We build welding equipment for steel fabricators who make large frames in short runs. We need a mobile cobot welding station: a cart, pushed by hand, with a collaborative arm, a MIG/MAG torch and all its welding plant.

1. Volume is 200 a year. Works cost is to be at most €20,000, bought plant included, gas cylinder excluded.
2. The arm reaches 922 mm from shoulder to last wrist axis, carries 5 kg at the tool flange (torch included) and turns each axis at 180°/s. A taught seam repeats within 0.2 mm.
3. It welds at up to 500 A with a cooled torch. It carries the customer's 40 litre CO2 cylinder: 219 mm across, about 1.4 m tall, 50 kg, G5/8 outlet.
4. It passes 1 m doorways. Without the arm it is at most 1.8 m long. Ready to weld, it weighs at most 350 kg.
5. It stands firm while welding on floors up to 8 mm out of level under the cart.
6. For seams out of reach, two people set the arm on flat steel work up to 1.2 m from its place on the cart, without drilling. They carry at most 40 kg. The arm must stay put if power fails.
7. The tool flange is ISO 9409-1-50-4-M6. The arm's foot fits our existing mounts: four M8 screws and two 8 mm dowels on a 132 mm circle.
8. Use is indoors, among dust and spatter. The arm is IP54. Stray welding current must not reach its bearings.
9. There is no fence. The operator has a stop within reach wherever he stands.
10. We repair the arms ourselves. A fitter swaps a failed joint at the customer's within one shift, with hand tools.
11. Supplies on site are 400 V three-phase and 230 V.
12. We are a machining and fabrication shop. Tooling may cost €60,000 in all, and four fitters do the assembly.

**Design reasoning**

**What the arm has to bear**

1. **Shoulder load.** Stretched out level, the flange can lie 425 + 395 + √(102² + 100²) = 963 mm out, where 5 kg gives 5 × 9.81 × 0.963 = 47 N m at J2. The links add about 76 N m by estimate, so J2 must hold about 123 N m. At J4 the payload's lever is √(102² + 100²) = 143 mm, or 7 N m. Wrist and torch cable raise that to about 12 N m.

2. **Six axes.** Five would put a round wire on a seam. The sixth lets the operator choose the side on which bracket and torch cable lie, which matters inside frames. Links of 425 and 395 mm and a 102 mm wrist offset add up to 922 mm.

**Six joints from two sizes**

3. **Two joint sizes.** One size would save part numbers. But the large joint's gear, motor and brake weigh 2.26 kg against 0.59 kg. Three large ones in the wrist add 5 kg at 0.82 m or more, which is 40 N m. J2 would then need 163 N m and has 135. So J1 to J3 are 116 mm across, J4 to J6 are 80 mm, and each size shares its inner parts.

4. **Strain wave gears, 100:1.** A planetary gear with 3 arcminutes of play moves the tool 0.8 mm at 922 mm, four times the allowance. The strain wave unit is hollow and brings its own crossed roller bearing.

5. **Torque, axis by axis.**
   - J1: no gravity load on a level base; 135 N m rated, 150 peak.
   - J2: needs 123 N m. The motor gives 1.9 × 100 × 0.72 = 137, the gear bears 140 lasting.
   - J3: needs about 50 N m by estimate and has the same drive.
   - J4: needs 12 N m. The motor gives 0.25 × 100 × 0.6 = 15, the gear bears 14.
   - J5: 5 × 9.81 × 0.1 = 5 N m from the payload at the flange. Torch and mount, 2.5 kg centred less than 301 mm away, give under 8 N m. Same drive as J4.
   - J6: torch and mount, centred less than 161 mm off axis, give under 4 N m.
   - Spring-applied brakes hold 2 × 100 = 200 N m and 0.25 × 100 = 25 N m, so the arm stays up without power.

6. **A cartridge inside each joint.** Wave generator, rotor, bearings, brake and motor encoder ring sit in and on one stator sleeve. It is tested on the bench and lifts out from the cap's side on three screws. The output screws are turned by a long key through two holes past board and cartridge, so a joint comes off with its gear shut.

**Light links, cast corners**

7. **Castings for housings.** Each size needs 600 housings a year. That repays a gravity die with a sand core, while pressure-casting tools for two such hollow shapes would strain the €60,000. Milling from solid needs no tool but wastes most of the block. The single elbow, 200 a year, is sand-cast. All are A356.

8. **Tubes between them.** The 90 mm upper tube is thinnest at its 84 mm seats. J2's brake, at 200 N m, gives 200,000 / 17,260 = 12 MPa there and about three times that, 35 MPa, at the pin hole. 6061-T6 yields at 240 MPa and bears about 95 in fatigue, so strength doesn't set its size. Both tubes are 6061, bonded in a jig and clocked by 4 mm pins.

**An arm that lets go of the cart**

9. **Three switched permanent magnets.** Vacuum cups of equal hold need 981 N / 0.06 MPa, a 144 mm cup each, and leak on scaled or hot steel. Electromagnets drop the arm when power fails. Three lever magnets, rated 100 kg each, stand 142 mm from the middle. The shortest tipping lever is 142 + 71 = 213 mm, so one magnet resists 981 × 0.213 = 209 N m against a 150 N m peak. Without more, J1's twist, also 150 N m at its peak, would be held by friction alone. At a coefficient of 0.15 that is 3 × 981 × 0.15 × 0.142 = 63 N m at the rated pull and 219 N m at the 350 kg breakaway pull, so it depends on the steel. So six steel stops, one on each side of each magnet's fork, take the twist, up to 200 N m when J1's brake closes. Three of them bear it either way, with 200 / (3 × 0.142) = 469 N each. They are welded to the cart's disc. Six loose ones go with the station and are tack-welded to the work before the arm is set down, where they leave marks to grind off. A sheet gauge of the carrier's outline, not in the model yet, places them 0.5 mm off the forks. That play lets a sudden stop shift the stretched-out tool by up to 1 / 142 × 963 = 7 mm, so the seam is checked after one. When J2's brake stops an upright arm, it brings 200 N m and a push of at least 200 / 0.963 = 208 N at J2, 0.195 m above the steel: 240 N m in all. About 40 kg of arm and load take off 40 × 9.81 × 0.071 = 28, which leaves 212 against one magnet's 209. So each stop has a screwed-on claw that holds the carrier down. Drawn up with 3 N m, its M6 screw pulls with about 2,500 N, of which 900 N reach the carrier. The two claws on a fork thus add 2 × 900 × 0.213 = 383 N m.

10. **Insulation at both ends.** A 2 mm phenolic plate, ceramic dowels and shoulder washers separate foot from magnets. A similar set separates torch bracket from adapter.

**A cart that fits the doorway**

11. **Plant side by side.** End to end, pedestal disc (400), welder (594), cooler (610) and rack (325) need 1,929 mm. So welder and cooler stand abreast, the feeder goes on a shelf above the cooler, and cylinder and control box stand behind. The deck is 1,629 × 790 mm.

12. **Arm at the nose.** The 47 kg welder alone gives 47 × 9.81 × 0.68 = 313 N m behind the front feet, against 123 N m from the arm. A sudden stop of J2 brings at least 200 + 208 × 0.636 = 332 N m, but the 18 kg cooler adds 18 × 9.81 × 0.78 = 138 to the 313. Sideways, about 255 kg of cart and plant acts 0.2 m inside the feet: 500 N m, or 400 without the cylinder.

13. **Welded S235 frame.** Two 40 × 40 × 3 tubes run full length under a 3 mm deck, joined by five cross tubes. Four levelling castors lift the wheels by up to 10.5 mm. Aluminium would save mass that the 350 kg limit doesn't ask for, at higher cost.

**Power, cables and stops**

14. **One 48 V harness** of 4 mm runs through the hollow joints from board to board and twists inside the shafts. The supply is limited to 12 A. A loose turn in the forearm lets the wrist be drawn off before it is unplugged.

15. **The arm's supply cable** keeps 900° of an 80 mm radius coil on the deck, 1.26 m, for moving the arm.

16. **Stops.** One is on a hand box with enabling switch and 4 m lead, one on the control box. Either ends the arc, ramps the drives down and lets the brakes close. So does letting go of the enabling switch.

**Bought:** welder, cooler, feeder, torch, control box, hand box, regulator, castors, magnets, gears, motors, brakes, encoders, bearings and connectors. Standard plant keeps cost and approvals down.

**How each family is made**
- Deck, skirts, disc, shelf top, rack foot: laser-cut S235, edges broken 0.5 mm, painted. The side skirts are bent.
- Frame, column, shelf and rack: sawn tube; hoops bent; all welded.
- Base stops: sawn from 30 mm square bar, chamfered and tapped. Their claws: milled from 30 × 8 mm flat bar, zinc-plated.
- Housings: gravity die-cast A356. Gear pilot and cartridge bore are cut in one chucking.
- Rotor shafts: turned 42CrMo4, ground. Sleeves, carriers, covers, flanges, link tubes: turned 6061.
- Base carrier, torch bracket and clamp: milled 6061. Foot, wrist ring, tool flange and torch adapter: turned, then milled.
- Seals and bands: moulded rubber.
- Insulating plates: phenolic laminate, milled from sheet.

**Order of assembly**
1. Weld and paint cart and rack; fit castors; bolt on the rack.
2. Build and run in cartridges, then whole joints, on separate benches so four fitters work in parallel.
3. Bond and pin both links in the jig.
4. Build the wrist, then the arm upward from its magnetic base, threading the harness through each joint.
5. Set the arm on the disc between its stops; screw on the claws; fit the torch.
6. Load plant and cylinder; connect; test the stops; weld a sample.

For service, four flush screws free the wrist from the forearm. Rubber bands slide back from the upper arm's screws.

**Check against the brief**
1. Cost: not costed; quotes and shop hours have to be summed against €20,000 before release. Two joint sizes, bought plant, a steel cart and gravity dies serve it.
2. Reach 922 mm: met. Payload 5 kg: not shown yet. A load centred at the flange's face takes 12 of 14 N m at J4 and 123 of 135 at J2, but 76 of the 123 are estimated, so the links' masses and levers have to be summed. The 123 leave out the torch cable's pull. Torch and mount weigh only 2.5 kg, which leaves about 30 N m at J2 for it; to be tested. Speed: missed in one corner. On the 48 V supply a large joint reaches 180°/s with about 100 N m, so J2 stretched out with full load must turn slower, and the large joints can't all run hard at once. A cure needs large motors wound with fewer turns, stronger drives for them, and more than 12 A through supply and harness. Does the buyer need J2's full speed at full stretch and full load? Repeatability: to be tested; one encoder step is 922 × 2π / 2¹⁹ = 0.01 mm.
3. 500 A: met by the ratings of welder and torch; how long the feeder, the 70 mm² work lead and the equally thick lead to the feeder bear it is to be tested. Handbooks give 70 mm² about 355 A lasting, so 500 A without pauses needs 120 mm². Cylinder: met by the rack, with 288 mm between its hoops for 255 mm over the cylinder's bands, and by a G5/8 regulator.
4. Width about 830 mm over the hanging cables, length 1,629 mm: met. Mass about 290 kg, and nearly 20 more with the cooler's 10 litres and the cables: estimated, to be weighed.
5. Floor: met; 8 mm of the 10.5 mm lift.
6. Carried mass about 35 kg: estimated, to be weighed. Hold without power: met against tipping at rest on flat, thick, clean steel. Slipping and tipping in a sudden stop: missed at the rated pull without the steel stops and their claws. With them both are to be tested, as is the hold on the cart's own painted 10 mm disc. Distance 1.2 m: to be tested with the torch cable.
7. Both interfaces: met. The flange has four M6 and a 6 mm dowel hole on 50 mm, the foot four 9 mm holes and two for 8 mm dowels on 132 mm.
8. IP54: to be tested. Insulation: met in layout, to be tested. The welding plant is only IP21; its makers must say how it bears dust and spatter.
9. Stop within reach: met within the hand box's 4 m lead, as long as the operator carries it. So that he does, arm and arc run only while its enabling switch is held; whether he can hold it through a long seam is to be tested. Response and contact forces are to be tested.
10. Joint swap in one shift: to be tested.
11. Supplies: met; the welder takes 400 V, 40 A, the control box 230 V, 6 A.
12. Tooling: not costed; dies, core boxes, elbow pattern and rubber moulds have to be quoted against €60,000. Assembly by four fitters: to be tested.

Still open:
- At full stretch J2 and J4 run above their gears' nominal 87 and 10 N m, though within the lasting limits. That pose is not for continuous work, and the gears' life has to be worked out from the torques and speeds of real seams.
- Only software limits the joints' travel and keeps the arm off the cart. A fault in it could crush a hand there, so a safety-rated controller must watch these limits and cut the arm's power at once. It needs two separate position readings from each joint, whose two encoder rings now share one reader; the cost has to be worked out.
- The large housings have just 1.5 mm of wall round the seal seat. Trial castings must show that it is sound and stays round when turned.

The model that follows still lacks the watched limits, and no station may be released without them. The faster motors wait for the buyer's answer.

design.py (build123d, millimetres) builds the pieces and their assembly, and ends with product, the parts list, where each made piece names the folder of its shop programs. Part 1 of 5:

FILE: design.py
"""Mobile cobot MIG/MAG welding station: steel cart, magnetic base, six-axis arm of 922 mm reach, torch and welding plant."""

import math
from types import SimpleNamespace

from build123d import *


# ---------------------------------------------------------------- arm
BASE_HEIGHT = 152  # mounting face to J2
UPPER_ARM = 425  # J2 to J3
FOREARM = 395  # J3 to J4
FLANGE_REACH = 100  # J5 to the tool flange
POSE = SimpleNamespace(base=8, foot=45, j1=-54, j2=-28, j3=-90, j4=-4, j5=92, j6=184)  # degrees that each part stands turned on the one before

# Side-entry headers, each with its keyed, locking plug: length, width and height of plug and header, the latch over the plug,
# the bare pins behind the header (height, places across) and its pegs (diameter, from the plug's mouth, places across)
LINK_SOCKET = SimpleNamespace(title="Nano-Fit header and plug, 8 A a contact, 1 x 2", plug=(7, 5, 3.3), header=(8.5, 6, 3.5), latch=2.9, pins=(2.1, (-1.25, 1.25)), pegs=(1.7, 10.2, (-1.25, 1.25)), grams=0.6)
LARGE_MOTOR_SOCKET = SimpleNamespace(title="Micro-Fit 3.0 header and plug, 8.5 A a contact, 2 x 4, two contacts a phase and two for the thermistor",
                                     plug=(7, 13, 6.4), header=(10, 15.65, 7.4), latch=1.5, pins=(5.5, (-4.5, -1.5, 1.5, 4.5)), pegs=(3, 11.6, (-2.35, 2.35)), grams=2.4)
SMALL_MOTOR_SOCKET = SimpleNamespace(title="Micro-Fit 3.0 header and plug, 8.5 A a contact, 1 x 3", plug=(7, 10, 3.4), header=(10, 12.65, 4.4), latch=1.5, pins=(0, ()), pegs=(3, 11.6, (0,)), grams=1.2)
SIGNAL_SOCKET = SimpleNamespace(title="JST GH header and plug, 2 way", plug=(3, 3.75, 3.25), header=(4, 5.75, 4.25), latch=0.9, pins=(0, ()), grams=0.2)
TOOL_SIGNAL_SOCKET = SimpleNamespace(title="JST GH header and plug, 8 way", plug=(3, 11.25, 3.25), header=(4, 13.25, 4.25), latch=0.9, pins=(0, ()), grams=0.5)
BRAKE_SOCKET = SimpleNamespace(title="PicoBlade header and friction-lock plug, 1 A a contact, 2 way", plug=(1.5, 4.25, 3.2), header=(4.2, 7.65, 3.4), latch=0, pins=(0, ()), grams=0.2)

# A joint lies along its own z: the face that it drives at z = 0, its cap on top, its neck toward +x.
LARGE = SimpleNamespace(
    name="Large", d=116, front=73, length=139, neck=67,  # barrel, height of the neck's axis, length over the cap, axis to neck face
    ring_bore=97, cap_pcd=110.5, cap_m=2, cap_screw=8, cover_bore=95,
    m=4, bolts=12, pcd=102, pilot=88, out_screw=35, dowel=4, dowel_l=12, dowel_in=5,  # output interface
    seal_seat=113, skirt=111, nose=64, sleeve_d=88, room=106.5, flange_d=100.6,  # bores round output seal, gear, the cartridge's nose and body, and electronics; the cartridge's flange
    key_hole=4.2, trough=8, plate_m=2.5,  # ways for the key to the output screws, width of the trough that their heads draw back into; screws that hold the output plate on a loose joint
    web=5, way=30, way_at=47,  # the wall that the gear is screwed to; width and place of the cable way
    gear_d=110, brim=4, race=19, race_d=90, spline_d=85, spline_w=10, teeth_d=63.5, spline_pcd=77, spline_bolts=16, spline_screw=14, spline_dowel=8,  # size 25 gear
    motor_d=85, stack=17, winding=28, gap_d=63, rotor_bore=51, rim=2.2, floor=2, under_coil=1,
    torque_constant=116,  # of the winding, in mN m for each ampere at the crest of the phase current
    bearing=(30, 42, 7), wave=(35, 0.5, 2), wave_free=4, preload=75,  # bore, outside, width; washer's bore, sheet, fitted height; N
    retainer_d=60, retainer_pcd=52, retainer_m=2.5, retainer_screw=8,
    hub_d=28, flat=13, land_d=25, shaft_bore=22, seal=(35, 6), clip=(26.6, 1.5, 3.2),
    tube_d=21, tube_bore=16, tube_bearing=(20, 27, 4),
    carrier=6.5, carrier_pcd=94, carrier_m=3, small_m=3, brake_d=72, brake_w=17, brake_pcd=64, brake_screw=25,
    post=28, post_pcd=90, post_af=5.5, stud=6, encoder_d=44, encoder_w=4, reader=1.6, collar=5.9, board_d=98,
    motor_cable=4, motor_socket=LARGE_MOTOR_SOCKET, link_at=(41, -11), motor_r=39, lead_r=39, lead_lean=0, lead_notch=8, brake_r=33,
    neck_way=(((71, 0, 73), (-1, 0, 0)), ((53, -5, 88), (-0.55, -0.27, 0.8))),
    gear=25, gear_torque=(87, 140, 204), motor_torque=(1.9, 5.7), brake_torque=2,  # N m: the gear's nominal, lasting and repeated peak torque; the motor's lasting and peak torque
    rated=135, peak=150, grams=(190, 480, 380, 190, 130, 215, 190, 150, 300, 35), bearing_grams=12,  # N m at the joint; grams of gear, motor and brake
)
SMALL = SimpleNamespace(
    name="Small", d=80, front=56, length=101, neck=46,
    ring_bore=65, cap_pcd=73.5, cap_m=2, cap_screw=8, cover_bore=62,
    m=3, bolts=8, pcd=64, pilot=54, out_screw=25, dowel=3, dowel_l=10, dowel_in=4,  # output interface
    seal_seat=75, skirt=73, nose=36, sleeve_d=54, room=69, flange_d=67.6,
    key_hole=3.5, trough=6, plate_m=2,
    web=3.5, way=22, way_at=34,
    gear_d=70, brim=3.5, race=12, race_d=55, spline_d=50, spline_w=6, teeth_d=35.6, spline_pcd=44, spline_bolts=8, spline_screw=8, spline_dowel=6,  # size 14 gear
    motor_d=50, stack=8, winding=16, gap_d=35, rotor_bore=26, rim=1.6, floor=1.5, under_coil=2.5,
    torque_constant=78,
    bearing=(20, 27, 4), wave=(23.5, 0.3, 1.5), wave_free=3, preload=30,
    retainer_d=38, retainer_pcd=31.5, retainer_m=2, retainer_screw=6,
    hub_d=18, flat=8.2, land_d=16, shaft_bore=13.5, seal=(22, 4), clip=(17, 1.2, 2.4),
    tube_d=12.8, tube_bore=10, tube_bearing=(12, 18, 4),
    carrier=6, carrier_pcd=62, carrier_m=2.5, small_m=2.5, brake_d=48, brake_w=11, brake_pcd=42, brake_screw=16,
    post=18, post_pcd=56, post_af=4.5, stud=4, encoder_d=32, encoder_w=3, reader=1, collar=6, board_d=67,
    motor_cable=3, motor_socket=SMALL_MOTOR_SOCKET, link_at=(25, -10), motor_r=27, lead_r=21.5, lead_lean=30, lead_notch=6, brake_r=22,
    neck_way=(((50, 0, 56), (-1, 0, 0)), ((36, -4, 66), (-0.6, -0.28, 0.75))),
    gear=14, gear_torque=(10, 14, 36), motor_torque=(0.25, 0.9), brake_torque=0.25,
    rated=14, peak=28, grams=(55, 150, 90, 45, 35, 40, 43, 33, 85, 12), bearing_grams=3,
)
SEAM = 0.5  # running gap between a housing and what it drives
PLATE_T = 4.5  # output plate's flange
PILOT_L, PILOT_DEPTH = 3, 4.5
FIT, PILOT_FIT = 0.04, 0.1  # taken off a shaft, and off a wide pilot, that slips into its bore
JOURNAL_FIT, TRUE_FIT = 0.006, 0.02  # k5, in a thin bearing's inner ring; play of the pilots that centre gear and encoder
CAM_PRESS = 0.02  # on the ground seat of a wave generator, which then slips at 34 N m (large) or 14 N m (small), six times the motor's peak and more
BOND, SEAT_BOND = 0.1, 0.05  # play of a bonded spigot, and of a stator or bush that is bonded
SLEEVE_T, CARRIER_SPIGOT, RETAINER_T = 4.5, 1.5, 2  # the stator sleeve's flange, the carrier's spigot in its mouth, the front bearing's retainer
CARRIER_SCREW, CLOSING_SCREW, BOARD_SCREW, SPLINE_DOWEL = 16, 10, 16, 3
SPLINE_DOWEL_SEAT, SPLINE_DOWEL_ROOM = SPLINE_DOWEL - 0.01, SPLINE_DOWEL + 0.1  # pressed into the housing's web, the dowel only lines up the circular spline's screw holes; the pilot centres the spline
PLATE_SCREW, PLATE_SCREW_SUNK, MASTER_DEPTH = 12, 0.2, 6  # and the depth of the hole for the mastering pin
COVER_T, CAP_T = 1.2, 3.5  # the cover's flange; with the ring on it
CAST_R = 2.2  # inside corners of the castings
BOARD_T, GROMMET_HOLE, GROMMET_MOUTH, BRAKE_HOLE = 1.6, 10, 6, 6  # the holes let the plugs pass
GROMMET_D, GROMMET_LIP, GROMMET_BORE = 14, 1.5, 3.6
O_CORD, O_GROOVE, O_DEPTH, COVER_GROOVE = 1.5, 2, 1.25, -3.4  # the cover's O-ring, squeezed 17%, and where its groove begins
SEAL_TOP, SEAL_ROOT, SEAL_TIP, SEAL_LIP, SEAL_PRESS = 7, 3.4, 1, 0.9, 0.2  # heights of the output seal, its lip's thickness and how far that is bent
MARK_D, MARK_DEPTH, MARK_AT, MATE_AT = 2.5, 0.3, 9, 3  # the drilled zero marks on each side of a joint's seam: on its housing, and on what it drives
MARK_ANGLE = 180
RATIO = 100
CAP_ANGLES = (45, 135, 225, 315)
JACK_ANGLES = (0, 120, 240)
CARRIER_ANGLES, CLOSING_ANGLES, RETAINER_ANGLES = (75, 180, 285), (115, 200, 320), (0, 120, 240)
BRAKE_ANGLES = (90, 210, 330)
POST_ANGLES = (38, 150, 255)
KEY_ANGLES, PLATE_ANGLES = (90, 270), (0, 180)
DOWEL_ANGLE, MOTOR_LEAD_ANGLE = 90, 225
HARNESS, CORE, BRAKE_CABLE, TOOL_CABLE = 4, 1.3, 1.6, 2.5
THROUGH_HEADING, NECK_HEADING, MOTOR_HEADING, BRAKE_HEADING = 66, 199, 78, 85  # the way that each lead runs over the drive board
TAIL_REACH, PLUG_PITCH = 12.5, 7.1  # from a grommet to its three plugs, and from plug to plug
SERVICE_R, SERVICE_PITCH, SERVICE_AT = 25, 80, 150  # the spare turn of harness in the forearm
HEAT_BLOCK, HEAT_AT = (16, 18, 8), (32, -4.7)  # over the switches of a large drive board, from the mouth of its motor's plug
HEAT_TAPE_T, GAP_PAD_T = 0.5, 4  # under the block; on it, where the cover squeezes 15%

for j in (LARGE, SMALL):  # heights along a joint, each part on the one before
    j.z_race = PLATE_T + j.brim
    j.z_heads = j.z_race + j.race
    j.z_spline = j.z_heads + 1
    j.z_web = j.z_spline + j.spline_w
    j.z_skirt = j.z_heads + j.m + 1
    j.z_seat = j.z_web + j.web
    j.z_floor = j.z_seat + j.m + 0.5
    j.z_retainer = j.z_floor + j.floor
    j.z_bearing = j.z_retainer - j.bearing[2]
    j.z_leads = j.z_retainer + j.under_coil + j.winding
    j.z_carrier = j.z_leads + 1 + CARRIER_SPIGOT
    j.z_sleeve = j.z_carrier - SLEEVE_T
    j.z_stack = j.z_leads - (j.winding + j.stack) / 2
    j.z_brake = j.z_carrier + j.carrier
    j.z_rear_bearing = j.z_brake - 1.5 - j.wave[2] - j.bearing[2]
    j.z_reader = j.z_brake + j.post
    j.z_encoder = j.z_reader - 0.5 - j.encoder_w
    j.z_tube_bearing = j.z_reader + 0.5
    j.z_tube_end = j.z_tube_bearing + j.tube_bearing[2]
    j.z_board = j.z_reader + j.reader + j.collar
    j.z_rim = j.length - CAP_T
    j.z_mouth, j.z_tube, j.z_seal, j.z_cam = 2.5, 4, 11.5, j.z_spline - 1
    j.shoulder_d = round(j.bearing[0] + 0.27 * (j.bearing[1] - j.bearing[0]), 1)  # meets the inner ring only
    j.lip_d = round(j.bearing[1] - 0.3 * (j.bearing[1] - j.bearing[0]), 1)  # meets the outer ring only
    j.coil_room = j.motor_d - 2 * j.rim + 1.8
    j.screw_in, j.carrier_in = j.out_screw - j.z_heads, CARRIER_SCREW - j.carrier - SLEEVE_T
    j.z_trough = j.z_heads + j.m + j.screw_in + 0.5

FOOT_D, FOOT_RIM, FOOT_CONE = 149, 15, 65
FOOT_HEIGHT = BASE_HEIGHT - LARGE.front
FOOT_PCD, FOOT_SEAT, SCALLOP_R, SCALLOP_FLARE = 132, 17, 8.2, 15  # four M8 bolts, each in a scallop
FOOT_ROOM, FOOT_ROOF, FOOT_DOWEL = 100, 65, 8
SOCKET_Z, SOCKET_R, SOCKET_M, SOCKET_FACE = 34, 62, 20, 28  # the arm's supply socket

UPPER_TUBE_D, UPPER_TUBE_BORE, LINK_WALL = 90, 84, 4  # the bore of its two seats; the wall between them
TUBE_FLANGE_D, TUBE_FLANGE_T, TUBE_SPIGOT = 112, 6, 34
UPPER_SPAN = UPPER_ARM - 2 * LARGE.neck
BAND_FLAT, BAND_L = 11, 22
FORE_TUBE_D, FORE_TUBE_BORE, FORE_SPIGOT = 80, 74, 26
PLUG_SPIGOT, PLUG_FLOOR, PLUG_ROOM, PLUG_SCREW = 25, 5, 56, 30
WRIST_SCREW_AT, WRIST_SCREW_L, WRIST_SCREW_SUNK = 13, 10, 0.15  # four white, flush screws on which the wrist comes off the forearm
LOCK_PIN_D, LOCK_PIN_L, FORE_PIN_AT, UPPER_PIN_AT = 4, 8, 16, 30
LOCK_HOLE_D, LOCK_ROOM = LOCK_PIN_D - 0.01, LOCK_PIN_D + 0.02  # both reamed: a pin is pressed flush into the spigot, and clocks the tube on it to 0.02 degrees
ELBOW_DROP, ELBOW_REACH = LARGE.neck, 74  # J3's output face to the forearm's axis; J3 to the tube
# Sections of the elbow: inner point x, z, outer point x, z, half width
ELBOW_ROWS = ((58, 0, -58, 0, 58), (58, -6, -57.5, -14, 57.5), (58.5, -13, -52.5, -41, 55), (60, -19, -36, -73, 52),
              (63, -23.5, -9, -96, 47), (67, -26.2, 28, -106, 43), (70.5, -27, 56, -107, 40.5), (74, -27, 74, -107, 40))
ELBOW_WALL, ELBOW_FLANGE, ELBOW_BORE = 5.5, 13, 65
FORE_TUBE_L = FOREARM - ELBOW_REACH - SMALL.neck

WRIST_RING_D, WRIST_RING_STEP, WRIST_RING_L = 84, 10, 33
WRIST_ROOM, WRIST_FLOOR, WRIST_WAY = 62, 12, 16
WRIST_KEY_D, WRIST_KEY_PITCH, WRIST_KEY_Z, WRIST_KEY_ANGLES, WRIST_SOCKET_ANGLE = 12, 1, 24, (0, 90), 270
TOOL_BOARD_D, TOOL_POST, TOOL_POST_R, TOOL_POST_ANGLES = 60, 5, 22, (45, 135, 225, 315)
ISO_D, ISO_PCD, ISO_RECESS, ISO_DOWEL = 63, 50, 31.5, 6  # ISO 9409-1-50-4-M6
FLANGE_D, FLANGE_T, FLANGE_PCD = 80, 4, 72
FLANGE_L = FLANGE_REACH - SMALL.front - WRIST_RING_L
QUARTERS = (45, 135, 225, 315)

# ---------------------------------------------------------------- torch and its mount
MOUNT_T = 20  # from the flange to the bracket
INSULATOR_T = 2  # under the foot, and between adapter and bracket
ADAPTER_T = MOUNT_T - INSULATOR_T
BRACKET_T, BRACKET_H, BRACKET_SLOPE, BRACKET_EDGE = 24, 38, 34, 1.5  # thickness, height at the clamp, lean from the flange's axis, chamfer
BRACKET_ROOT = (-9, 31)  # its end face on the adapter, from the flange's axis
ROOT_SCREWS, ROOT_DOWELS, ROOT_DOWEL_D, ROOT_DOWEL_L = (7, 22), ((0, 7), (27, -7)), 4, 12
ROOT_WASHER_D, ROOT_COLLAR_D, ROOT_COLLAR_L = 12.5, 7.4, 7.5
TORCH_OUT, TORCH_DOWN, TORCH_TILT = 161, 154, 15  # middle of the clamp from the flange
CLAMP_W, CLAMP_R, CLAMP_FACE, CLAMP_GAP, CLAMP_BORE = 72, 30, 26, 1.5, 48
CLAMP_SCREWS = [(y, z) for y in (-29, 29) for z in (-10.5, 10.5)]
TONGUE_T, TONGUE_L = 8, 37
TONGUE_SCREWS = ((-39, 10), (-39, -10), (-59, 0))
INDEX_HOLES, INDEX_PITCH, INDEX_START = 6, 18, 34  # row of holes along the bracket
NECK_BEND_Z, NECK_BEND, NECK_END, NOZZLE_L = -200, 22, 59, 93

# ---------------------------------------------------------------- magnetic base
HUB_H, HUB_FLAT, HUB_LIFT = 40, 81, 1
MAGNET_W, FORK_PLAY, HUB_EDGE = 68, 0.1, 0.8
WING_OUT, WING_GAP, WING_REACH, WING_ROOT = 46, MAGNET_W + FORK_PLAY, 182, 92
WING_ANGLES = (90, 210, 330)
MAGNET_AT, MAGNET_L, MAGNET_H, MAGNET_TOP = 142, 92, 48, 18
MAGNET_SCREW_X, MAGNET_SCREW_Z, MAGNET_WASHER = 26, 25, (6.4, 12, 1.6)  # the washer is ISO 7089 M6
LID_SCREWS, LID_SCREW_SEAT = [(x, y) for x in (-32, 32) for y in (-19, 19)], 13  # of a magnet's top, and the height at which their heads bear
LEVER_Z, LEVER_L, LEVER_BOLT_Z = 100, 110, 80
HUB_BORE, HUB_CORNER, FORK_TIP_R = 96, 7, 1.5
NAMEPLATE = (50, 20, 0.8)
STOP_W, STOP_H, STOP_GAP, STOP_LEAD = 30, 40, 0.5, 2  # steel stops beside the forks: square bar, its height, play to the fork, chamfer that leads the fork in
CLAW_T, CLAW_NOSE, CLAW_HEEL, CLAW_SCREW = 7, 10, 6, 20  # height over the carrier, reach beyond the stop, length of the heel, screw
CLAW_DROP = HUB_LIFT + HUB_H - STOP_H  # from the carrier's top down to the stop's

# ---------------------------------------------------------------- cart
DECK_TOP, DECK_T, DECK_EDGE = 165, 3, 50
EDGE_BREAK = 0.5  # at 45 degrees, on the cut edges that a hand or a cable meets
NOSE_W, DECK_W = 700, 790
DECK_FRONT, STEP_FRONT, STEP_REAR, DECK_REAR = -213, 176, 254, 1416
TUBE, TUBE_WALL, TUBE_R = 40, 3, 4
BEAM_X = 220
CROSS_Y, OUTRIGGER_Y = (-120, 120, 650, 1034, 1304), (278, 650, 1034, 1304)
PAD_W, PAD_T, CASTOR_HOLES = 100, 8, 70
CASTOR_H = DECK_TOP - DECK_T - TUBE - PAD_T
CASTORS = ((-BEAM_X, -120, 235), (BEAM_X, -120, 172), (-295, 1304, 195), (295, 1304, 170))  # x, y, where the wheel points
WHEEL_D, WHEEL_W, WHEEL_TRAIL, FOOT_LEAD = 70, 28, 47, 24
SPINDLE_TOP, NUT_LOW, NUT_TOP = CASTOR_H - 24, 68, CASTOR_H - 16.2  # of a levelling foot that touches the floor, and of its nut
SPINDLE_PITCH, FOOT_UP, FOOT_DOWN = 1.75, 7.7, 10.5  # it is screwed up clear of the floor, or down to lift the wheel
COLUMN_W, COLUMN_WALL, COLUMN_R, COLUMN_H = 250, 5, 10, 266
DISC_D, DISC_T = 400, 10
DISC_TOP = DECK_TOP + COLUMN_H + DISC_T
SHELF_W, SHELF_L, SHELF_H, SHELF_T, SHELF_RAIL = 400, 800, 547, 2, 15
RACK_W, RACK_Y, RACK_L, RACK_H, RACK_MID, RACK_T, RACK_RAIL = 360, 1084, 325, 1013, 511, 4, 20
RACK_X = DECK_W / 2 - RACK_W / 2 - 3
HOOP_D, HOOP_WALL, HOOP_R, HOOP_BACK = 32, 2, 96, 265
LIGHT_WALL = 2  # shelf and rack tubes
RACK_BOLT_X, RACK_BOLT_Y = (-160, 160), (90, 170)
RACK_BOLTS = [(x, y) for x in RACK_BOLT_X for y in RACK_BOLT_Y]
STRIP_W, EARTH_AT, EARTH_LEAD_D, EARTH_LUG_T, EARTH_LUG_L = 36, (-335, 1394), 5, 1, 24
CHAIN_Z, EYE_T = (879, 455), 4
CHAIN_D, SADDLE_ANGLE, SADDLE_REACH = 7, 40, 105  # the horns that the cylinder leans in: where they touch it, and their tips from its middle

# ---------------------------------------------------------------- welding plant, each from the middle of its front on the surface that it stands on
WELDER_AT, WELDER_W, WELDER_L, WELDER_LOW, WELDER_H = (201, 284), 322, 594, 73, 617
PANEL_Z, PANEL_SLOPE = 497, 12
COOLER_AT, COOLER_W, COOLER_L, COOLER_LOW, COOLER_H = (-230, 380), 292, 610, 20, 442
FEEDER_AT, FEEDER_W, FEEDER_LOW = (-230, 344), 190, 20
SPOOL_AT, SPOOL_D, SPOOL_W = (-26, 440, 228), 270, 100
BOX_AT, BOX_W, BOX_L, BOX_H = (-215, 1104), 280, 270, 430
BOX_FEET, BOX_FOOT_H, BOX_THREAD = [(x, y) for x in (-110, 110) for y in (30, 256)], 14, 12  # tapped M6, for screws from under the deck
HAND_BOX_AT, HAND_BOX_W, HAND_BOX_T, HAND_BOX_L = (80, 95), 70, 45, 150  # where it is parked on the back of the column, above the deck
HAND_STOP_Z, HAND_MAGNET_T = 115, 4
CYLINDER_AT, CYLINDER_D, CYLINDER_SHOULDER = (RACK_X, 1235), 219, 1180
REGULATOR_Z = 1349
TORCH_CABLE_D, LEAD_D, HOSE_D = 33, 16, 8
COIL_AT, COIL_R, LUG_ANGLE, LUG_AXIS = (268, 15), 126, 125, 9.5  # the work lead, on the deck
TORCH_CABLE_WAY = [(-205, 70, 828), (-250, -25, 752), (-330, -128, 600), (-398, -132, 382), (-372, -40, 235), (-296, 50, 190), (-205, 160, 184), (-95, 218, 196), (14, 228, 305), (42, 224, 450),
                   (52, 182, 590), (44, 88, 720), ("forearm", -32, -82, 990), ("forearm", -52, -203, 1152), ("tool", -8, -306, 1280), ("tool", 62, -413, 1311)]
HOSE_COIL_AT, HOSE_COIL_R = (-290, 955), 80  # the spare gas hose, on the shelf
LINK_COIL_AT, LINK_COIL_R = (-215, 1195), 70  # the spare length of the robot link, on the control box
ARM_COIL_AT, ARM_COIL_R = (150, 980), 80  # the spare length of the arm's cable, on the deck behind the welder, which pays out when the arm is carried to the work
GAS_HOSE_WAY = [(-185, 1052, 733), (-85, 1110, 695), (-30, 1260, 625), (-5, 1365, 605), (70, 1404, 630), (160, 1402, 740), (218, 1392, 900), (268, 1380, 1150), (330, 1325, 1300), (358, 1232, 1392)]
HAND_LEAD_WAY = [(62, 172, 196), (30, 240, 175), (24, 300, 172), (24, 540, 172), (24, 1000, 172), (20, 1065, 174), (6, 1125, 194), (-4, 1190, 250), (-14, 1268, 345)]
ARM_COIL_WAY = [(-28, 1196, 282), (-22, 1110, 218), (24, 1062, 192), (80, 1060, 173)]
ARM_CABLE_WAY = [(24, 900, 192), (-40, 864, 176), (-60, 790, 172), (-60, 540, 172), (-60, 430, 174), (-68, 320, 204), (-82, 255, 310), (-98, 222, 420), (-118, 170, 492), (-122, 112, 514)]

# Metric coarse threads: pitch, clearance hole, cap screw's head, key
METRIC = {2: (0.4, 2.4, 3.8, 1.5), 2.5: (0.45, 2.9, 4.5, 2), 3: (0.5, 3.4, 5.5, 2.5), 4: (0.7, 4.5, 7, 3), 5: (0.8, 5.5, 8.5, 4), 6: (1, 6.6, 10, 5), 8: (1.25, 9, 13, 6)}
UP = (Align.CENTER, Align.CENTER, Align.MIN)
DOWN = (Align.CENTER, Align.CENTER, Align.MAX)
AHEAD = (Align.MIN, Align.CENTER, Align.MIN)
FLIP = Rot(180, 0, 0)


# ================================================================ helpers
def sin(a):
    return math.sin(math.radians(a))


def cos(a):
    return math.cos(math.radians(a))


def polar(r, angles):
    return [(r * cos(a), r * sin(a)) for a in angles]


def up(z):
    return Pos(0, 0, z)


def bolt_angles(n):
    return [(k + 0.5) * 360 / n for k in range(n)]


def copies(piece, places, within=(Location(),)):
    return [a * b * piece for a in places for b in within]


def corners(profile):
    """A half section of (diameter, z) corners, with a chamfer worked in where a corner has a third number."""
    out = []
    for k, (d, z, *size) in enumerate(profile):
        if not size:
            out.append((d, z))
            continue
        for other in (profile[k - 1], profile[(k + 1) % len(profile)]):
            share = size[0] / math.hypot((other[0] - d) / 2, other[1] - z)
            out.append((d + (other[0] - d) * share, z + (other[1] - z) * share))
    return out


def outline(points, plane=Plane.XY, radius=0):
    with BuildSketch(plane) as sketch:
        turn = sum(a[0] * b[1] - a[1] * b[0] for a, b in zip(points, [*points[1:], points[0]]))
        Polygon(*(points if turn > 0 else points[::-1]), align=None)
        if radius:
            fillet(sketch.vertices(), radius)
    return sketch.sketch


def half_section(profile):
    return outline([(d / 2, z) for d, z in corners(profile)], Plane.XZ)


def turned(profile):
    with BuildPart() as part:
        revolve(half_section(profile), Axis.Z)
    return part.part


def ring(bore, d, z0, z1, edge=0.3):
    return turned([(bore, z0, edge), (d, z0, edge), (d, z1, edge), (bore, z1, edge)])


def tap_depths(m, screw_in):
    """Depth of full thread and of the tap drill, for a screw that goes in so far."""
    pitch = METRIC[m][0]
    return round(screw_in + 1.6 * pitch, 1), round(screw_in + 3.4 * pitch, 1)


def blind_hole(d, depth):
    """A drilled hole from z = 0 downward, with the drill's point."""
    return turned([(0, 0), (d, 0), (d, -depth), (0, -depth - 0.3 * d)])


def tapped_hole(m, screw_in):
    core, (thread, drilled) = m - METRIC[m][0], tap_depths(m, screw_in)
    return turned([(0, 0), (m, 0), (m, -thread), (core, -thread), (core, -drilled), (0, -drilled - 0.3 * core)])


def neck_face(j):
    """The face of a housing's neck: z points out of it, x toward the housing's cap."""
    return Plane((j.neck, 0, j.front), x_dir=(0, 0, 1), z_dir=(1, 0, 0))


def radial(angle, r, z):
    """A place on a cylinder about z, looking outward."""
    return Plane((r * cos(angle), r * sin(angle), z), x_dir=(0, 0, 1), z_dir=(cos(angle), sin(angle), 0)).location


# ================================================================ the arm's skin
def neck_blend(j):
    """The neck, which flows from its round face into the barrel."""
    r, count, curves = j.d / 2, 32, []
    for k in range(count):
        a = 360 * k / count
        y, z = (r - 1) * cos(a), (r - 1) * sin(a)
        at = math.asin(y / r)
        room = (j.z_rim - j.front - 1.5 if z > 0 else j.front - 4) - r + 1
        spread = min(0.2 * r, room) * sin(a) ** 8 + r * (0.36 - 0.1 * cos(a) ** 2) * (1 - sin(a) ** 8) * (1 if z <= 0 else 1 - 0.5 * sin(a) ** 2)
        end, z_end = at + spread * cos(a) / r, z + spread * sin(a)
        face, crotch = Vector(j.neck, r * cos(a), r * sin(a)), Vector(r * math.cos(at), y, z)
        root = Vector((r - 0.4) * math.cos(end), (r - 0.4) * math.sin(end), z_end)
        curves.append([face * (1 - t) ** 2 + crotch * 2 * t * (1 - t) + root * t * t for t in (0, 0.17, 0.33, 0.5, 0.67, 0.83, 1)] + [Vector(-0.5 * r, 0.4 * r * cos(a), 0.4 * r * sin(a))])
    wires = [Wire(Edge.make_spline([c[i] + Vector(0, 0, j.front) for c in curves], periodic=True, parameters=list(range(count + 1)))) for i in range(8)]
    faces = [*Shell.make_loft(wires[:7]).faces(), *Shell.make_loft(wires[6:], ruled=True).faces(), Face(wires[0]), Face(wires[7])]
    return Solid(Shell(faces))


def housing_skin(j, z0, z1):
    with BuildPart() as skin:
        with Locations((0, 0, z0)):
            Cylinder(j.d / 2, z1 - z0, align=UP, rotation=(0, 0, 180))
        add(neck_blend(j))
    return skin.part


def elbow_body(wall=0):
    """The elbow's outside, or with a wall the room inside it."""
    sections = []
    for x0, z0, x1, z1, half in ELBOW_ROWS:
        inner, outer = Vector(x0, 0, z0), Vector(x1, 0, z1)
        middle, across = (inner + outer) / 2, (inner - outer).normalized()
        points = [middle + across * ((inner - outer).length / 2 - wall) * cos(a) + Vector(0, (half - wall) * sin(a), 0) for a in range(0, 360, 12)]
        sections.append(Wire(Edge.make_spline(points, periodic=True, parameters=list(range(len(points) + 1)))))
    return Solid.make_loft(sections)


# ================================================================ standard parts
def make_cap_screw(m, length):
    """ISO 4762"""
    pitch, _, head, key = METRIC[m]
    with BuildPart() as screw:
        revolve(half_section([(0, -length), (m, -length, pitch * 0.7), (m, 0), (head, 0), (head, m, m / 12), (0, m)]), Axis.Z)
        with BuildSketch(Plane.XY.offset(m)):
            RegularPolygon(key / 2, 6, major_radius=False)
        extrude(amount=-0.55 * m, mode=Mode.SUBTRACT)
    return screw.part


def make_sunk_screw(m, length):
    """ISO 10642"""
    with BuildPart() as screw:
        revolve(half_section([(0, -length), (m, -length, m / 10), (m, -0.62 * m), (2.24 * m, 0), (0, 0)]), Axis.Z)
        with BuildSketch():
            RegularPolygon(0.31 * m, 6, major_radius=False)
        extrude(amount=-0.4 * m, mode=Mode.SUBTRACT)
    return screw.part


def make_button_screw(length):
    """ISO 7380 M6"""
    with BuildPart() as screw:
        revolve(half_section([(0, -length), (6, -length, 0.7), (6, 0), (10.5, 0), (10.5, 0.6), (8.6, 2.1), (5, 3.3), (0, 3.3)]), Axis.Z)
        with BuildSketch(Plane.XY.offset(3.3)):
            RegularPolygon(2, 6, major_radius=False)
        extrude(amount=-2.1, mode=Mode.SUBTRACT)
    return screw.part


def make_washer(bore, d, thickness):
    """ISO 7089"""
    return turned([(bore, 0), (d, 0), (d, thickness), (bore, thickness)])


def make_nut():
    """ISO 4032 M8"""
    with BuildPart() as nut:
        with BuildSketch():
            RegularPolygon(6.5, 6, major_radius=False)
            Circle(4, mode=Mode.SUBTRACT)
        extrude(amount=6.8)
    return nut.part


def make_dowel(d, length):
    """ISO 2338"""
    return turned([(0, 0), (d, 0, d / 10), (d, length, d / 10), (0, length)])


def make_o_ring(bore):
    with BuildPart() as o_ring:
        Torus((bore + O_CORD) / 2, O_CORD / 2)
    return o_ring.part


def make_standoff(m, length, flats, stud):
    with BuildPart() as standoff:
        with BuildSketch():
            RegularPolygon(flats / 2, 6, major_radius=False)
        extrude(amount=length)
        Cylinder(m / 2, stud, align=DOWN)
        with Locations((0, 0, length)):
            Hole(m / 2, min(8, length - 0.5))
    return standoff.part


def make_socket(kind):
    """A header with its plug in it; the lead comes in along +x, at the origin."""
    (plug, _, plug_h), (header, _, header_h), (pin_h, pins) = kind.plug, kind.header, kind.pins
    with BuildPart() as socket:
        with Locations((plug, 0, 0)):
            Box(*kind.header, align=AHEAD)
        with Locations((0, 0, (header_h - plug_h) / 2)):
            Box(*kind.plug, align=AHEAD)
        if kind.latch:
            with Locations((plug / 2, 0, (header_h + plug_h) / 2)):
                Box(plug / 2 + 3, 3, kind.latch, align=AHEAD)
        for y in pins:
            with Locations((plug + header, y, 0)):
                Box(2.3, 0.64, pin_h, align=AHEAD)
    return socket.part


def make_grommet():
    """Slit on one side. It goes round the harness and into the board, so that the cores touch rubber only, and no twist or pull reaches the crimps."""
    top, waist = BOARD_T + GROMMET_LIP, GROMMET_HOLE
    return turned([(GROMMET_BORE, -GROMMET_LIP, 0.8), (GROMMET_D, -GROMMET_LIP, 0.5), (GROMMET_D, 0), (waist, 0), (waist, BOARD_T), (GROMMET_D, BOARD_T), (GROMMET_D, top, 0.5), (GROMMET_BORE, top, 0.8)])


def bend_radius(d):
    return 3.2 * d


def leads(j):
    """Where each lead rises through the drive board, the way it then runs to its socket, its diameter and its socket."""
    return {"motor": (polar(j.motor_r, [MOTOR_LEAD_ANGLE])[0], MOTOR_HEADING, j.motor_cable, j.motor_socket), "brake": ((j.brake_r, 0), BRAKE_HEADING, BRAKE_CABLE, BRAKE_SOCKET)}


def socket_place(lead):
    """On the board, whose underside is z = 0."""
    (x, y), heading, d, _ = lead
    return Location((x, y, BOARD_T), (0, 0, heading)) * Pos(bend_radius(d), 0)


def grommets(j):
    """Where the harness comes through the drive board, from the hollow shaft and from the neck; x points to its plugs."""
    return {"through": Rot(0, 0, THROUGH_HEADING), "neck": Location((*j.link_at, 0), (0, 0, NECK_HEADING))}


# Before a grommet stand the plug of the bus and two plugs for 48 V and 0 V; one after the other, they pass a 9 mm bore.
BUS_PLUG, *POWER_PLUGS = (Pos(TAIL_REACH, k * PLUG_PITCH, BOARD_T) for k in (-1, 0, 1))


def peg_holes(kind, places):
    d, at, across = kind.pegs
    with BuildSketch() as holes:
        with Locations([up(-BOARD_T) * place * Pos(at, y) for place in places for y in across]):
            Circle(d / 2)
    return holes.sketch


# ================================================================ bought parts of a joint
def hole_circle(pcd, angles, z=0):
    return [Pos(x, y, z) for x, y in polar(pcd / 2, angles)]


def output_holes(j, z=0):
    return hole_circle(j.pcd, bolt_angles(j.bolts), z)


def spline_holes(j, z=0):
    return hole_circle(j.spline_pcd, bolt_angles(j.spline_bolts), z)


def dowel_place(j, z=0):
    return hole_circle(j.pcd, [DOWEL_ANGLE], z)


def spline_dowel_place(j, z=0):
    return Pos(j.spline_pcd / 2, 0, z)


def plate_holes(j, z=0):
    return hole_circle(j.pcd, PLATE_ANGLES, z)


def key_holes(j, z=0):
    return hole_circle(j.pcd, KEY_ANGLES, z)


def d_bore(j, z):
    """The bore with a flat by which the rotor shaft drives."""
    with BuildSketch(Plane.XY.offset(z)) as bore:
        Circle(j.hub_d / 2)
        with Locations((j.flat, 0)):
            Rectangle(4, j.hub_d, align=(Align.MIN, Align.CENTER), mode=Mode.SUBTRACT)
    return bore.sketch


def make_flexspline(j):
    """Hat-shaped, teeth undrawn; its brim drives the output."""
    inside, recess = j.teeth_d - 2, PLATE_T + 2.4
    with BuildPart() as hat:
        revolve(half_section([(j.pilot, PLATE_T, 0.3), (j.gear_d, PLATE_T, 0.3), (j.gear_d, j.z_race), (j.teeth_d - 0.6, j.z_race), (j.teeth_d - 0.6, j.z_spline),
                              (j.teeth_d, j.z_spline), (j.teeth_d, j.z_web - 0.5), (inside, j.z_web - 0.5), (inside, recess), (j.pilot, recess)]), Axis.Z)
        with Locations(output_holes(j)):
            Hole(METRIC[j.m][1] / 2)
        with Locations(dowel_place(j)):
            Hole(j.dowel / 2 + 0.01)
        with Locations(plate_holes(j)):
            Hole(METRIC[j.plate_m][1] / 2)
    return hat.part


def raceway(j, more):
    middle, half = (j.z_race + j.z_heads) / 2, j.race / 5
    return [(j.race_d + more, middle - half), (j.race_d + more + 2 * half * 0.7, middle), (j.race_d + more, middle + half)]


def make_outer_race(j):
    """Its locating hole lies in line with the output's dowel. A pin, let down a key hole into it, holds the joint at its zero while the encoder is set."""
    with BuildPart() as race:
        revolve(half_section([(j.gear_d, j.z_heads, 0.3), (j.gear_d, j.z_race), (j.race_d + 0.2, j.z_race), *raceway(j, 0.2), (j.race_d + 0.2, j.z_heads)]), Axis.Z)
        with Locations(output_holes(j)):
            Hole(METRIC[j.m][1] / 2)
        with Locations(dowel_place(j, j.z_heads)):
            Hole(j.dowel / 2, MASTER_DEPTH)
        with Locations(plate_holes(j)):
            Hole(j.plate_m / 2)
    return race.part


def make_inner_race(j):
    """With the crossed rollers, as a ridge."""
    return turned([(j.teeth_d + 2, j.z_race + 1), (j.race_d, j.z_race + 1), *raceway(j, 0), (j.race_d, j.z_spline, 0.3), (j.teeth_d + 2, j.z_spline)])


def make_circular_spline(j):
    with BuildPart() as spline:
        revolve(half_section([(j.teeth_d + 0.2, j.z_spline), (j.spline_d - TRUE_FIT, j.z_spline), (j.spline_d - TRUE_FIT, j.z_web, 0.4), (j.teeth_d + 0.2, j.z_web)]), Axis.Z)
        with Locations(spline_holes(j)):
            Hole(j.m / 2)
        with Locations(spline_dowel_place(j, j.z_web)):
            Hole(SPLINE_DOWEL_ROOM / 2, j.spline_dowel / 2 + 1)
    return spline.part


def make_wave_generator(j):
    with BuildPart() as cam:
        d, hub = j.teeth_d - 2.2, j.hub_d + 6
        revolve(half_section([(0, j.z_cam), (hub, j.z_cam), (hub, j.z_spline + 0.5), (d, j.z_spline + 0.5, 0.4), (d, j.z_web - 0.5), (0, j.z_web - 0.5)]), Axis.Z)
        extrude(d_bore(j, j.z_cam), j.spline_w + 1, mode=Mode.SUBTRACT)
    return cam.part


def make_stator_stack(j):
    with BuildPart() as stack:
        with BuildSketch():
            Circle(j.motor_d / 2)
            Circle(j.gap_d / 2, mode=Mode.SUBTRACT)
            with PolarLocations(j.gap_d / 2, 18):
                Rectangle(2.4, 1.2, mode=Mode.SUBTRACT)  # slot mouths between the teeth
        extrude(amount=j.stack)
    return stack.part


def make_stator_windings(j):
    tall, outer, inner = (j.winding - j.stack) / 2, j.motor_d - 2 * j.rim, j.gap_d + 2.6
    with BuildPart() as windings:
        revolve(half_section([(inner, -tall, 1), (outer, -tall, 1), (outer, 0), (inner, 0)]), Axis.Z)
        revolve(half_section([(inner, j.stack), (outer, j.stack), (outer, j.stack + tall, 1), (inner, j.stack + tall, 1)]), Axis.Z)
    return windings.part


def make_rotor_ring(j):
    outer = j.gap_d / 2 - 0.6
    with BuildPart() as rotor:
        with BuildSketch(Plane.XY.offset(-2)):  # the magnets stand 2 mm out at each end
            Circle(outer)
            Circle(j.rotor_bore / 2, mode=Mode.SUBTRACT)
            with PolarLocations(outer, 20):
                Rectangle((outer - j.rotor_bore / 2) * 1.1, 0.5, mode=Mode.SUBTRACT)
        extrude(amount=j.stack + 4)
    return rotor.part


def ball_track(size, more):
    bore, d, width = size
    with BuildPart() as track:
        with Locations((0, 0, width / 2)):
            Torus((bore + d) / 4, (d - bore) / 8 + more)
    return track.part


def make_bearing_inner(size):
    """With its balls, as one ridge."""
    bore, d, width = size
    with BuildPart() as inner:
        add([ring(bore, bore + 0.34 * (d - bore), 0, width, 0.2), ball_track(size, 0)])
    return inner.part


def make_bearing_outer(size):
    bore, d, width = size
    with BuildPart() as outer:
        add(ring(d - 0.34 * (d - bore), d, 0, width, 0.2))
        add(ball_track(size, 0.03), mode=Mode.SUBTRACT)
    return outer.part


def make_wave_washer(j):
    """At its fitted height, half of its free one."""
    bore, sheet, high = j.wave
    waves = [Edge.make_spline([(d / 2 * cos(a), d / 2 * sin(a), (high - sheet) / 2 * (1 + cos(3 * a))) for a in range(0, 360, 10)], periodic=True) for d in (bore, j.bearing[1] - 0.4)]
    with BuildPart() as washer:
        extrude(Face.make_surface_from_curves(*waves), amount=sheet, dir=(0, 0, 1))
    return washer.part


def make_circlip(j):
    """DIN 471"""
    groove, thick, wide = j.clip
    with BuildPart() as clip:
        with BuildSketch():
            Circle(groove / 2 + wide)
            Circle(groove / 2, mode=Mode.SUBTRACT)
            Rectangle(groove, 3, align=(Align.MIN, Align.CENTER), mode=Mode.SUBTRACT)
        extrude(amount=-thick)
    return clip.part


def make_lip_seal(j):
    """Its closed back lies on the floor of its seat, at z = 0; the open side and the lip face the gear's grease."""
    d, width, lip = j.seal[0] + 0.2, j.seal[1], j.land_d - 0.4  # the rubber of rim and lip presses
    return turned([(d - 2, width), (d, width), (d, 0, 0.3), (j.land_d + 1, 0), (lip, width / 2), (lip, 0.75 * width), (j.land_d + 2, 0.75 * width), (j.land_d + 3, 1), (d - 2, 1)])


def make_cable_bush(j):
    """Guides the harness into the mouth of the hollow shaft; its wall is thin, so that the plugs pass."""
    bore, d, flange = j.tube_bore - 1, j.tube_bore - SEAT_BOND, j.tube_bore + 3
    return turned([(bore, j.z_mouth - 1, 0.4), (flange, j.z_mouth - 1), (flange, j.z_mouth), (d, j.z_mouth), (d, j.z_mouth + 8, 0.4), (bore, j.z_mouth + 8)])


def make_brake_body(j):
    """End plate, sprung armature and coil, drawn released."""
    bore, slot = j.hub_d + 6, j.brake_pcd - 5
    with BuildPart() as body:
        revolve(half_section([(bore, 0), (j.brake_d, 0, 0.3), (j.brake_d, j.brake_w, 0.3), (bore, j.brake_w), (bore, 4.6), (slot, 4.6), (slot, 1.8), (bore, 1.8)]), Axis.Z)
        with Locations(hole_circle(j.brake_pcd, BRAKE_ANGLES)):
            Hole(METRIC[j.small_m][1] / 2)
    return body.part


def make_brake_disc(j):
    with BuildPart() as disc:
        hub, d = j.hub_d + 5, j.brake_pcd - 6
        revolve(half_section([(0, 1), (hub, 1), (hub, 1.9), (d, 1.9), (d, 4.5), (hub, 4.5), (hub, 8), (0, 8)]), Axis.Z)
        extrude(d_bore(j, 0), 9, mode=Mode.SUBTRACT)
    return disc.part


def motor_ring_pullers(j):
    return hole_circle((j.land_d + j.encoder_d - 7) / 2, (0, 180), j.z_encoder - 0.5)


def make_motor_encoder_ring(j):
    """Two threads take a puller, so that the brake under it can be changed with the motor in place."""
    low, bore = j.z_brake + j.brake_w + 0.5, j.encoder_d - 7
    with BuildPart() as hub:
        revolve(half_section([(j.land_d, low, 0.2), (j.encoder_d, low), (j.encoder_d, j.z_reader - 0.5), (bore, j.z_reader - 0.5), (bore, j.z_encoder - 0.5), (j.land_d, j.z_encoder - 0.5)]), Axis.Z)
        with Locations(motor_ring_pullers(j)):
            Hole(1)
    return hub.part


def ring_pullers(j):
    return hole_circle(j.tube_bearing[0] + 4, (0, 180), j.z_reader - 0.5)


def make_output_encoder_ring(j):
    """Stands on the output tube's shoulder; two threads take a puller."""
    with BuildPart() as hub:
        add(ring(j.tube_bearing[0], j.encoder_d - 9, j.z_encoder, j.z_reader - 0.5, 0.1))
        with Locations(ring_pullers(j)):
            Hole(1)
    return hub.part


def make_encoder_reader(j):
    """Reads both rings from behind, and its header plugs into the drive board. Its boss holds the output tube's bearing, which centres it on the rings before its screws are drawn up."""
    _, d, width = j.tube_bearing
    with BuildPart() as reader:
        with BuildSketch():
            Circle(j.encoder_d / 2 + 2)
            for a in POST_ANGLES:
                SlotCenterPoint(polar(j.post_pcd / 4, [a])[0], (0, 0), 7)
        extrude(amount=j.reader)
        Cylinder(d / 2 + 2, width + 0.5, align=UP)
        revolve(half_section([(0, 0), (d - 1.6, 0), (d - 1.6, 0.5), (d, 0.5), (d, width + 0.2), (d + 0.6, width + 0.5), (0, width + 0.5)]), Axis.Z, mode=Mode.SUBTRACT)
        with Locations(hole_circle(j.post_pcd, POST_ANGLES)):
            Cylinder(j.small_m, j.reader + j.collar, align=UP)
            Hole(METRIC[j.small_m][1] / 2)
        with Locations(reader_header(j)):
            Box(2.2, 7.8, j.reader + j.collar, align=UP)
    return reader.part


def reader_header(j):
    return Pos(j.tube_bearing[1] / 2 + 4, 0)

# ================================================================ made parts of a joint
def housing_bore(j):
    """The circular spline's pilot and the bore for the cartridge's nose lie side by side, and are cut together."""
    return [(0, -1), (j.seal_seat + 0.6, -1), (j.seal_seat + 0.6, SEAM), (j.seal_seat, SEAM + 0.3), (j.seal_seat, SEAL_TOP), (j.skirt, SEAL_TOP), (j.skirt, j.z_skirt),
            (j.spline_d, j.z_skirt, 0.4), (j.spline_d, j.z_web), (j.nose, j.z_web), (j.nose, j.z_seat, 0.5), (j.sleeve_d, j.z_seat),
            (j.sleeve_d, j.z_sleeve, 0.5), (j.room, j.z_sleeve), (j.room, j.z_rim - 0.4), (j.room + 0.8, j.z_rim), (j.room + 0.8, j.length), (0, j.length)]


def cable_way(x0, x1, width, z0, z1):
    with BuildPart() as passage:
        with BuildSketch(Plane.YZ.offset(x0)):
            with Locations((0, (z0 + z1) / 2)):
                RectangleRounded(width, z1 - z0, 6)
        extrude(amount=x1 - x0)
        fillet(passage.faces().sort_by(Axis.X)[0].edges(), CAST_R)
    return passage.part


def neck_room(j):
    """Cored: the hollow of the neck, and the way by which the cable passes the motor."""
    with BuildPart() as room:
        with Locations(neck_face(j)):
            Cylinder(j.pilot / 2 - 2, j.neck, align=DOWN)
        Cylinder(j.d / 2, j.length, align=UP, rotation=(0, 0, 180), mode=Mode.SUBTRACT)
        fillet(room.edges().filter_by(GeomType.BSPLINE), CAST_R)
        top = j.front + j.pilot / 2 - 4
        for x, to, width, z0, z1 in ((j.way_at, j.neck, j.way, j.front - j.way / 2, top), (j.way_at - 12, j.way_at + CAST_R + 1, j.way - 1, j.z_sleeve - 1, top - 0.5)):
            add(cable_way(x, to, width, z0, z1))
    return room.part


def driven_face(j):
    """What is cut into a face at z = 0 that a joint drives or a link is screwed to: pilot bore, threads and dowel hole."""
    pilot = turned([(0, 0), (j.pilot + 1, 0), (j.pilot, -0.5), (j.pilot, -PILOT_DEPTH), (0, -PILOT_DEPTH)])
    return [pilot, *copies(tapped_hole(j.m, j.screw_in), output_holes(j)), *copies(blind_hole(j.dowel, j.dowel_in + 1.5), dowel_place(j))]


def zero_mark():
    return turned([(0, 1), (MARK_D, 1), (MARK_D, -MARK_DEPTH), (0, -MARK_DEPTH - 0.3 * MARK_D)])


def mating_mark(j, angle=MARK_ANGLE):
    """Beside a face at z = 0 that a joint drives; it meets the housing's mark where the mastering pin goes in."""
    return radial(angle, j.d / 2, -MATE_AT)


def zero_marks(j):
    return [radial(MARK_ANGLE, j.d / 2, MARK_AT), neck_face(j).location * mating_mark(j)]


def housing(j):
    """The output screws stay in a loose joint, their heads drawn back into the trough. They are driven through the two key holes, pair by pair, as the joint is turned."""
    with BuildPart() as part:
        add(housing_skin(j, SEAM, j.z_rim))
        revolve(half_section(housing_bore(j)), Axis.Z, mode=Mode.SUBTRACT)
        add(neck_room(j), mode=Mode.SUBTRACT)
        add([neck_face(j).location * cut for cut in driven_face(j)], mode=Mode.SUBTRACT)
        with Locations(spline_holes(j, j.z_seat)):
            Hole(METRIC[j.m][1] / 2, j.web)
        with Locations(spline_dowel_place(j, j.z_seat)):
            Hole(SPLINE_DOWEL_SEAT / 2, j.web)
        with BuildSketch(Plane.XY.offset(j.z_skirt)):
            Circle((j.pcd + j.trough) / 2)
            Circle((j.pcd - j.trough) / 2, mode=Mode.SUBTRACT)
        extrude(amount=j.z_trough - j.z_skirt, mode=Mode.SUBTRACT)
        with Locations(key_holes(j, j.z_sleeve)):
            Hole(j.key_hole / 2, j.z_sleeve - j.z_trough)
        add(copies(zero_mark(), zero_marks(j)), mode=Mode.SUBTRACT)
        with Locations(hole_circle(j.carrier_pcd, CARRIER_ANGLES, j.z_sleeve)):
            add(tapped_hole(j.carrier_m, j.carrier_in), mode=Mode.SUBTRACT)
        with Locations(hole_circle(j.cap_pcd, CAP_ANGLES, j.z_rim)):
            add(tapped_hole(j.cap_m, j.cap_screw - CAP_T), mode=Mode.SUBTRACT)
    return part.part


def output_plate_profile(j):
    """Its hard-anodised rim is the land of the output seal."""
    pilot, hub, top, seat = j.pilot - PILOT_FIT, j.seal[0] + 6, j.z_seal + j.seal[1], j.tube_d + TRUE_FIT
    return [(j.tube_bore, j.z_mouth, 0.8), (j.pilot - 8, j.z_mouth), (j.pilot - 8, -PILOT_L), (pilot, -PILOT_L, 0.4), (pilot, 0), (j.gear_d, 0, 0.3), (j.gear_d, PLATE_T, 0.3),
            (pilot, PLATE_T), (pilot, PLATE_T + 2, 0.4), (hub, PLATE_T + 2), (hub, top, 0.4), (j.seal[0], top, 0.4), (j.seal[0], j.z_seal), (seat, j.z_seal, 0.3), (seat, j.z_tube), (j.tube_bore, j.z_tube)]


def output_seal_profile(j):
    """Bonded in the housing's mouth. Its thin lip points at the seam and wipes the output plate, with about 0.02 N a mm; the gear's own seal keeps the grease in."""
    back, lip = j.gear_d + 0.6, j.gear_d - 2 * SEAL_PRESS
    return [(j.seal_seat, SEAL_ROOT), (j.seal_seat, SEAL_TOP), (back, SEAL_TOP), (back, SEAL_ROOT), (lip, SEAL_TIP), (lip + 2 * SEAL_LIP, SEAL_TIP), (back + 2 * SEAL_LIP, SEAL_ROOT)]


def bolted_flange(j, profile):
    """A turned piece with the clearance holes and the dowel hole of a joint's output."""
    with BuildPart() as part:
        revolve(half_section(profile), Axis.Z)
        with Locations(output_holes(j)):
            Hole(METRIC[j.m][1] / 2)
        with Locations(dowel_place(j)):
            Hole(j.dowel / 2 + 0.01)
    return part.part


def plate_sink(j):
    return 2.24 * j.plate_m + 2 * PLATE_SCREW_SUNK


def output_plate(j):
    with BuildPart() as plate:
        add(bolted_flange(j, output_plate_profile(j)))
        with Locations([place * FLIP for place in plate_holes(j)]):
            CounterSinkHole(METRIC[j.plate_m][1] / 2, plate_sink(j) / 2, PLATE_T, counter_sink_angle=90)
    return plate.part


def output_tube_profile(j):
    """Bonded in the output plate. Its far end has the encoder ring's shoulder, and runs in a bearing."""
    journal = j.tube_bearing[0] - TRUE_FIT
    return [(j.tube_bore, j.z_tube), (j.tube_d, j.z_tube, 0.3), (j.tube_d, j.z_encoder), (journal, j.z_encoder), (journal, j.z_tube_end, 0.3), (j.tube_bore, j.z_tube_end, 0.4)]


def flat_spans(j):
    """The two lengths of the rotor shaft that have a flat: under the wave generator and under the brake disc."""
    return (j.z_cam - j.clip[1] - 1.7, j.z_web - 0.5), (j.z_rear_bearing + j.bearing[2] + 0.5, j.z_brake + j.brake_w + 0.5)


def rotor_shaft_profile(j):
    (a0, a1), (b0, b1) = flat_spans(j)
    nose, end, land, hub, journal = j.z_seal + 0.5, j.z_encoder - 0.5, j.land_d - FIT, j.hub_d - FIT, j.bearing[0] + JOURNAL_FIT
    cam, seat, collar, low, high, groove = j.hub_d + CAM_PRESS, j.rotor_bore - FIT, j.rotor_bore + 2, j.z_stack - 2, j.z_stack + j.stack + 2, j.z_cam - j.clip[1] - 0.1
    return [(j.shaft_bore, nose), (land, nose, 0.4), (land, a0), (hub, a0, 0.3), (hub, groove), (j.clip[0], groove), (j.clip[0], j.z_cam), (cam, j.z_cam, 0.3), (cam, a1),
            (journal, a1, 0.3), (journal, j.z_retainer), (j.shoulder_d, j.z_retainer), (j.shoulder_d, low - 2), (collar, low - 2), (collar, low), (seat, low), (seat, high, 0.5),
            (j.shoulder_d, high), (j.shoulder_d, j.z_rear_bearing), (journal, j.z_rear_bearing), (journal, b0, 0.3), (hub, b0), (hub, b1, 0.3), (land, b1), (land, end, 0.3), (j.shaft_bore, end)]


def rotor_shaft(j):
    with BuildPart() as shaft:
        revolve(half_section(rotor_shaft_profile(j)), Axis.Z)
        for z0, z1 in flat_spans(j):
            with Locations((j.flat - FIT / 2, 0, z0)):
                Box(3, j.hub_d, z1 - z0, align=(Align.MIN, Align.CENTER, Align.MIN), mode=Mode.SUBTRACT)
    return shaft.part


def bearing_spacer_profile(j):
    """Between wave generator and inner ring, so that the circlip holds both."""
    bore, low = j.bearing[0] + 0.1, flat_spans(j)[0][1]
    return [(bore, low), (j.shoulder_d, low), (j.shoulder_d, j.z_bearing), (bore, j.z_bearing)]


def stator_sleeve_profile(j):
    d, nose, bore, rim, seat = j.sleeve_d - PILOT_FIT, j.nose - TRUE_FIT, j.motor_d + SEAT_BOND, j.flange_d, j.bearing[1]
    return [(j.lip_d, j.z_web), (nose, j.z_web, 0.5), (nose, j.z_floor), (d, j.z_floor, 0.5), (d, j.z_sleeve), (rim, j.z_sleeve), (rim, j.z_carrier), (bore, j.z_carrier, 0.3),
            (bore, j.z_stack), (j.coil_room, j.z_stack), (j.coil_room, j.z_retainer), (seat, j.z_retainer, 0.3), (seat, j.z_bearing), (j.lip_d, j.z_bearing)]


def retainer_holes(j, z):
    return hole_circle(j.retainer_pcd, RETAINER_ANGLES, z)


def key_notches(j):
    """Angle, inner end and width of the notches by which the key passes the cartridge and the drive board."""
    return [(a, j.pcd / 2, math.ceil(j.key_hole)) for a in KEY_ANGLES]


def notch_plan(notches):
    with BuildSketch() as plan:
        for a, r, width in notches:
            SlotCenterPoint(polar(r + 10, [a])[0], polar(r, [a])[0], width)
    return plan.sketch


def stator_sleeve(j):
    """The body of the motor cartridge: it holds front bearing, stator and bearing carrier in line, and its nose centres them on the gear."""
    with BuildPart() as sleeve:
        revolve(half_section(stator_sleeve_profile(j)), Axis.Z)
        with Locations(hole_circle(j.carrier_pcd, CARRIER_ANGLES)):
            Hole(METRIC[j.carrier_m][1] / 2)
        with Locations(hole_circle(j.carrier_pcd, CLOSING_ANGLES)):
            Hole(j.carrier_m / 2)
        with Locations(retainer_holes(j, j.z_retainer)):
            add(tapped_hole(j.retainer_m, j.retainer_screw - RETAINER_T), mode=Mode.SUBTRACT)
        extrude(notch_plan(key_notches(j)), j.length, mode=Mode.SUBTRACT)
    return sleeve.part


def retainer_plan(j):
    with BuildSketch() as plan:
        Circle(j.retainer_d / 2)
        Circle(j.lip_d / 2, mode=Mode.SUBTRACT)
    return plan.sketch


def bearing_retainer(j):
    """Holds the front bearing's outer ring."""
    with BuildPart() as plate:
        extrude(retainer_plan(j), RETAINER_T)
        with Locations(retainer_holes(j, RETAINER_T)):
            CounterSinkHole(METRIC[j.retainer_m][1] / 2, 1.12 * j.retainer_m, counter_sink_angle=90)
    return plate.part


def carrier_profile(j):
    bore, lip = j.bearing[1] + TRUE_FIT, j.z_brake - 1.5  # the rear bearing's outer ring floats
    spigot, under, rim = j.motor_d + SEAT_BOND - TRUE_FIT, j.z_carrier - CARRIER_SPIGOT, j.flange_d
    low = min(j.z_rear_bearing + 0.5, under - 0.5)
    return [(bore, low, 0.3), (bore + 6, low), (bore + 6, under), (spigot, under, 0.3), (spigot, j.z_carrier), (rim, j.z_carrier, 0.3), (rim, j.z_brake, 0.3),
            (j.wave[0], j.z_brake), (j.wave[0], lip), (bore, lip)]


def carrier_notches(j):
    """For the motor's lead, from where it leaves the windings, for the harness from the neck, and for the key."""
    return (MOTOR_LEAD_ANGLE, j.lead_r, j.lead_notch), (0, j.flange_d / 2 + 1.2, 14), *key_notches(j)


def bearing_carrier(j):
    with BuildPart() as carrier:
        revolve(half_section(carrier_profile(j)), Axis.Z)
        with Locations(hole_circle(j.carrier_pcd, CARRIER_ANGLES + CLOSING_ANGLES)):
            Hole(METRIC[j.carrier_m][1] / 2)
        with Locations(hole_circle(j.brake_pcd, BRAKE_ANGLES) + hole_circle(j.post_pcd, POST_ANGLES)):
            Hole(j.small_m / 2)
        extrude(notch_plan(carrier_notches(j)), j.length, mode=Mode.SUBTRACT)
    return carrier.part
